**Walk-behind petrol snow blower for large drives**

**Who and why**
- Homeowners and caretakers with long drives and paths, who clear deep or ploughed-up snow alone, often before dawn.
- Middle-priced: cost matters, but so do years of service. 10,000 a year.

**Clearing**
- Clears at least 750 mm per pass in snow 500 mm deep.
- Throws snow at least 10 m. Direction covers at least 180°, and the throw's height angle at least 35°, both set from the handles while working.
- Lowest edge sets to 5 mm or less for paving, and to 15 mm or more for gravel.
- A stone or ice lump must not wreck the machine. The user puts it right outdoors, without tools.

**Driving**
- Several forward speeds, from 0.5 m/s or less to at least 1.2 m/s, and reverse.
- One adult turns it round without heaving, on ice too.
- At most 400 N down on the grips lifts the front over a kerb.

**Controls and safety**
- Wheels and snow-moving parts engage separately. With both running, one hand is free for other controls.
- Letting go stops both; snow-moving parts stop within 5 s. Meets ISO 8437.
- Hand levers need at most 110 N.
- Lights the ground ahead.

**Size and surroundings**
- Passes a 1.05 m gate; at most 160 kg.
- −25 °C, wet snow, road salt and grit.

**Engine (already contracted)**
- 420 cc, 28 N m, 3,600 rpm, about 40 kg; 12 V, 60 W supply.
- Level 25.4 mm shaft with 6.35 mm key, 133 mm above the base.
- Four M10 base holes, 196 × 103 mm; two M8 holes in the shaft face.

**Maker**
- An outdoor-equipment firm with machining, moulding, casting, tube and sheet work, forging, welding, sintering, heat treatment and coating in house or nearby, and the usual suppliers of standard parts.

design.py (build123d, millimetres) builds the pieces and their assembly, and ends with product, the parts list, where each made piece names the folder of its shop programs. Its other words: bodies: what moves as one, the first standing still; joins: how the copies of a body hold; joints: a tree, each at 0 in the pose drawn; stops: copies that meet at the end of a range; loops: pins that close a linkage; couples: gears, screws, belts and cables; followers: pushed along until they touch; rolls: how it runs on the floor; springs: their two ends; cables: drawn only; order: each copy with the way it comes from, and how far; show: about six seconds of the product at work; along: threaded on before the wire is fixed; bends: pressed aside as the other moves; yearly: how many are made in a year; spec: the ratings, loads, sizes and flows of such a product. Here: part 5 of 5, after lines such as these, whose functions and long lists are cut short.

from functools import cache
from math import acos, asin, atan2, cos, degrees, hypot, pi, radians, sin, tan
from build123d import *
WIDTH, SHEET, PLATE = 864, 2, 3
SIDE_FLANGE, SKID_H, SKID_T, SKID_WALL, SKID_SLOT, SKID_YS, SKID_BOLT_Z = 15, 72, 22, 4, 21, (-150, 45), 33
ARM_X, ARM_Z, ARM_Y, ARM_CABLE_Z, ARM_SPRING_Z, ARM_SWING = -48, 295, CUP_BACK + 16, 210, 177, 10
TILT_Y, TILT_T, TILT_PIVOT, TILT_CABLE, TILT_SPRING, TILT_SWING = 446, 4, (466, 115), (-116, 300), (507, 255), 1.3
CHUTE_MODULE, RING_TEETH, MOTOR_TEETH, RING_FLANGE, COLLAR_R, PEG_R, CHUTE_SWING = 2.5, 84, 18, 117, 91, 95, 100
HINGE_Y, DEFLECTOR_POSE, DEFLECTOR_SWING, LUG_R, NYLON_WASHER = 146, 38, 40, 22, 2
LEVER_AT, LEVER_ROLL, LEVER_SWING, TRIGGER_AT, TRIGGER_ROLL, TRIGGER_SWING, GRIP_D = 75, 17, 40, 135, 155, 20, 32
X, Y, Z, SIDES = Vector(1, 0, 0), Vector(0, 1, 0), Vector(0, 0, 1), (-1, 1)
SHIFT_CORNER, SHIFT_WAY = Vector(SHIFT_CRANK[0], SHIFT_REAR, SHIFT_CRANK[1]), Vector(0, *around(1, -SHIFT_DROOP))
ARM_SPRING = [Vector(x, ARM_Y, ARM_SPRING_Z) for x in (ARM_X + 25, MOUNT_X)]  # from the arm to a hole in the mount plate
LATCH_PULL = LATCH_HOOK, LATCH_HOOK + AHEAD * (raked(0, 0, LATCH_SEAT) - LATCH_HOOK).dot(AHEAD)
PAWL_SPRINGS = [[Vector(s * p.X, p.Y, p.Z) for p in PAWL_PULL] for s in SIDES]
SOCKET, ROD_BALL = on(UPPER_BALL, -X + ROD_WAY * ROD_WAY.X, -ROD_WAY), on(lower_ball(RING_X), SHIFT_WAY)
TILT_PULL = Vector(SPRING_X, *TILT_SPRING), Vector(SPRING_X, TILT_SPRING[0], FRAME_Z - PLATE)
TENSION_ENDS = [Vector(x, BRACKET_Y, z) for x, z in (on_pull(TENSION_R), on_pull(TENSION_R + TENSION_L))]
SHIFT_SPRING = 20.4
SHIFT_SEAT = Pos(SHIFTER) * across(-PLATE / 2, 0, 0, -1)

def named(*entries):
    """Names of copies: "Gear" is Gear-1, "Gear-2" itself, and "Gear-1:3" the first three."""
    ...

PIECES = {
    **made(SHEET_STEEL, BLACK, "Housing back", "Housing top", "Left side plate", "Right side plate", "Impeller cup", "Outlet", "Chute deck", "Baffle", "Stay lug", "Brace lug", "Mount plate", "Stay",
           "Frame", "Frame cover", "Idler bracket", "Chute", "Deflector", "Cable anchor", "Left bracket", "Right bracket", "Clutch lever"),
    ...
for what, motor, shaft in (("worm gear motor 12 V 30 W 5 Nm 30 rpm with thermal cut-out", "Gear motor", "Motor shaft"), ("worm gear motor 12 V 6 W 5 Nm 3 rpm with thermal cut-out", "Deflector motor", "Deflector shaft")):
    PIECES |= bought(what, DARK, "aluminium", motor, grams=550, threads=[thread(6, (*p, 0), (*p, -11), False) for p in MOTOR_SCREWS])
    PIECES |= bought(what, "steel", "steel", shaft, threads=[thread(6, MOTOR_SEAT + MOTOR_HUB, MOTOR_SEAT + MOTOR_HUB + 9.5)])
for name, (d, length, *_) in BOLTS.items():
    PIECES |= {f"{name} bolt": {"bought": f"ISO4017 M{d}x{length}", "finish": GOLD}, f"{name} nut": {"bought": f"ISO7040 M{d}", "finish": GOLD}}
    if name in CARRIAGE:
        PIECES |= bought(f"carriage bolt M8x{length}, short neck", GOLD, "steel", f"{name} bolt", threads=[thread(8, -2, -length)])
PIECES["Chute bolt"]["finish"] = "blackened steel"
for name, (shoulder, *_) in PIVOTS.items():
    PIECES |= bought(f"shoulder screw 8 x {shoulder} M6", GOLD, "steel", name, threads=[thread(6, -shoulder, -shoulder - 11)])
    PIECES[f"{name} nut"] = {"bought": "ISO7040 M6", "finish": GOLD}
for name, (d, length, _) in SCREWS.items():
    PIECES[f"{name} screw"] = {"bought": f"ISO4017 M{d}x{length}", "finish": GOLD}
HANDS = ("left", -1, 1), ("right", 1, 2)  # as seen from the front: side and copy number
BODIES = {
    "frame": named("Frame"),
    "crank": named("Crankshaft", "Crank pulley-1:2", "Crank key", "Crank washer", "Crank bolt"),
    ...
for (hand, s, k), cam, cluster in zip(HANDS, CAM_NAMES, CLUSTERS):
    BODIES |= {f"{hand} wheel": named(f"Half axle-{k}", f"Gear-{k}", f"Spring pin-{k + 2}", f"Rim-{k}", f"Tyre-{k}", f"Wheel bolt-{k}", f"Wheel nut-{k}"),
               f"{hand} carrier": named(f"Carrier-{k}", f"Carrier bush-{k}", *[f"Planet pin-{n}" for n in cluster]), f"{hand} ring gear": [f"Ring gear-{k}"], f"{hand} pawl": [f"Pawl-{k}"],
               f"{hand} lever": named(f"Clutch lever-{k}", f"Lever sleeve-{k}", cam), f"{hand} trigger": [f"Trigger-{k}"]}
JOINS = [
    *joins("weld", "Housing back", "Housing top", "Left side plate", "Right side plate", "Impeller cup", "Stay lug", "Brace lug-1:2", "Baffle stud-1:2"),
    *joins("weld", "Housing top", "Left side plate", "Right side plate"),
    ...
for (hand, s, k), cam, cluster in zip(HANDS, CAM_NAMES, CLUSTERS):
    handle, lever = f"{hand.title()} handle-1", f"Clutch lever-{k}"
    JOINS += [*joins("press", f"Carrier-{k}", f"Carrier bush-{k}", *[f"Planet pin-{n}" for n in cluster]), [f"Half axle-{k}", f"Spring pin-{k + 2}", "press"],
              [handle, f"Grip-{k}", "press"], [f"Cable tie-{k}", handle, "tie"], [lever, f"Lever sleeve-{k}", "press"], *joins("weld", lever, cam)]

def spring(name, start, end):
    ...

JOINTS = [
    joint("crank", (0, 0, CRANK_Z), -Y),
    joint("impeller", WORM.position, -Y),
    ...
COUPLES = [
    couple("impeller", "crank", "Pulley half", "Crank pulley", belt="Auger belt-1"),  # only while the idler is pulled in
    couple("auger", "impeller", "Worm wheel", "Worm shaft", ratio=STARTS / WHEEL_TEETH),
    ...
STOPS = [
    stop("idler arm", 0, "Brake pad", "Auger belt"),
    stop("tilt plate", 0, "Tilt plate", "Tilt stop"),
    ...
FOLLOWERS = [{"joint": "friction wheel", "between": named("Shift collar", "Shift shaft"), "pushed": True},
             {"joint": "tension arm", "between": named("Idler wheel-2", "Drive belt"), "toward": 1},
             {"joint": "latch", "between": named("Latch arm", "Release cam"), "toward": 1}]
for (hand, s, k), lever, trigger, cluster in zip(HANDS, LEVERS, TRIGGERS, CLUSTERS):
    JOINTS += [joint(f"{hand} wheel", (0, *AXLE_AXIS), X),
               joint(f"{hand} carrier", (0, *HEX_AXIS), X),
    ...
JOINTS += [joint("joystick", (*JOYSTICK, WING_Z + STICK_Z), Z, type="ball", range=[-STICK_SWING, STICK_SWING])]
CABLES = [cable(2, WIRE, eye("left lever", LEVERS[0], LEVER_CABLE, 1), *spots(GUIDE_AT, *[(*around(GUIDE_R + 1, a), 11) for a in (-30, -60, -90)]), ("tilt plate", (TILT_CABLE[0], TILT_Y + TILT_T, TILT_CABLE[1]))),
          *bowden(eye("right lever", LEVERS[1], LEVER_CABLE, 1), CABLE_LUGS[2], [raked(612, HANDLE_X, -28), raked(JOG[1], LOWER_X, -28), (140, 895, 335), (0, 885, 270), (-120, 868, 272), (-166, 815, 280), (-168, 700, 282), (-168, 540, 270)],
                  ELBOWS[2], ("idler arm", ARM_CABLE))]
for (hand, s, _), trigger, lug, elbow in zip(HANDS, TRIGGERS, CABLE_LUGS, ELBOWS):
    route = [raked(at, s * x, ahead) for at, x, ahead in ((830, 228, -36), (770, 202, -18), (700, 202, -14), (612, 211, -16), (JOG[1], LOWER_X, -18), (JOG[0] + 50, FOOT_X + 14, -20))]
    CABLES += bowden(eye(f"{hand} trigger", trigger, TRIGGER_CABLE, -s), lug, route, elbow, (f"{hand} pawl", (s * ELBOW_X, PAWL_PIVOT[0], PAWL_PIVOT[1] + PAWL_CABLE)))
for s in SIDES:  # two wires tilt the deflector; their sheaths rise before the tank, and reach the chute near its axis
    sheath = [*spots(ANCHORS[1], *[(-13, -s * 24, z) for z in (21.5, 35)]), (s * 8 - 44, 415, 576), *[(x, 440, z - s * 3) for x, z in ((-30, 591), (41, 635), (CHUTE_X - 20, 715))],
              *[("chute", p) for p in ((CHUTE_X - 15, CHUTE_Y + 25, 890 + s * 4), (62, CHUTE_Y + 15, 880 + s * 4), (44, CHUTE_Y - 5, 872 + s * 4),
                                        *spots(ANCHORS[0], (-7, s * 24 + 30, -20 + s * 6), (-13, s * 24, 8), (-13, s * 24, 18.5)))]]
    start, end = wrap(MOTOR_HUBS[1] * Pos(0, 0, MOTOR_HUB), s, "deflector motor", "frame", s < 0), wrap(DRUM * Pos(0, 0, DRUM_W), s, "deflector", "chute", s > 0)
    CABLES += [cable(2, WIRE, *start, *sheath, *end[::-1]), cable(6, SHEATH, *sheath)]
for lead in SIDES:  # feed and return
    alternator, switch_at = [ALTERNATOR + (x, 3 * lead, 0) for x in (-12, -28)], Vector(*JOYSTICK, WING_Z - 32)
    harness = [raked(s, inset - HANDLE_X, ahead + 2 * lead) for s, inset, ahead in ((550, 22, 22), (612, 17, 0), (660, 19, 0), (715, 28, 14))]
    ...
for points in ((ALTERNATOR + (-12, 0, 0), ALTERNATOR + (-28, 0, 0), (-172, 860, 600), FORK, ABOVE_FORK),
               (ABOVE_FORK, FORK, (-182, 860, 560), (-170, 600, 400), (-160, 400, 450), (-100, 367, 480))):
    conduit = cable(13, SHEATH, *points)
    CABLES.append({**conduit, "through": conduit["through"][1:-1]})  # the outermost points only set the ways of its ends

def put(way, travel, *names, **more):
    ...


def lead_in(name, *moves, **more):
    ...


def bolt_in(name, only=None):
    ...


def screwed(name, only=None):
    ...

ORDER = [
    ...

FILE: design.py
    put(-X, 16, "@link"), put(X, 13, "Ball nut"), *screwed("Rod end"), {"put": named("Cable tie-1:2"), "in_place": "tied"},
    put(Z, 30, "Tool clip-1:2"), *bolt_in("Tool clip"), lead_in("Tool clip nut-1:2", -Z * 60, -Y * 100), put(Z, 60, "Cleanout tool")]

product = {
    "name": "Two-stage snow blower, 34 in", "yearly": 10000, "pieces": PIECES, "bodies": BODIES, "joins": JOINS, "joints": JOINTS, "stops": STOPS, "couples": COUPLES, "followers": FOLLOWERS,
    "loops": [{"between": ["shift rod", "shift shaft"], "at": tuple(ROD_BALL.position), "axis": tuple(SHIFT_WAY), "type": "ball"}],
    "bends": [named("Auger belt", "Idler wheel"), named("Drive belt", "Pulley half-4")],
    "springs": [spring("Idler spring", ("idler arm", ARM_SPRING[0]), ("frame", ARM_SPRING[1])), spring("Tilt spring", ("tilt plate", TILT_PULL[0]), ("frame", TILT_PULL[1])),
                spring("Tension spring", ("tension arm", TENSION_ENDS[0]), ("frame", TENSION_ENDS[1])), spring("Latch spring", ("latch", LATCH_PULL[0]), ("frame", LATCH_PULL[1])),
                *[spring(f"Pawl spring-{k}", (f"{hand} pawl", start), ("frame", end)) for (hand, _, k), (start, end) in zip(HANDS, PAWL_SPRINGS)],
                spring("Shift spring", ("shift lever", SHIFT_SEAT.position), ("frame", SHIFT_SEAT.position - X * SHIFT_SPRING))],
    "rolls": {"along": tuple(-Y), "wheels": [[f"{hand} wheel", f"Tyre-{k}"] for hand, _, k in HANDS], "driven_by": "left wheel"},
    "cables": CABLES, "order": ORDER,
    "show": [{"light": True, "move": {"right lever": LEVER_SWING}, "seconds": 0.6},
             {"move": {"left lever": LEVER_SWING}, "seconds": 0.6},
             {"move": {"crank": 7500, "chute motor": 400}, "seconds": 2.5, "steady": True},
             {"move": {"crank": 15000, "deflector motor": DEFLECTOR_SWING}, "seconds": 2.5, "steady": True}],
    "spec": {"size": [WIDTH + 2 * (SHEET + SKID_T), None, None], "grams": 140000, "volts": 12, "hot": {"Muffler-1": 350, "Engine-1": 100}, "loads": [{"joint": "auger", "newton_metres": 100}],
             "work": [{"drive": "right lever", "by": "hand", "out": "idler arm", "travel": ARM_SWING, "newtons": 21000},
                      {"drive": "left lever", "by": "hand", "out": "tilt plate", "travel": TILT_SWING, "newtons": 36000},
                      {"drive": "chute motor", "by": "motor", "out": "chute", "travel": 2 * CHUTE_SWING, "newtons": 10000, "rated": 5000}]}}
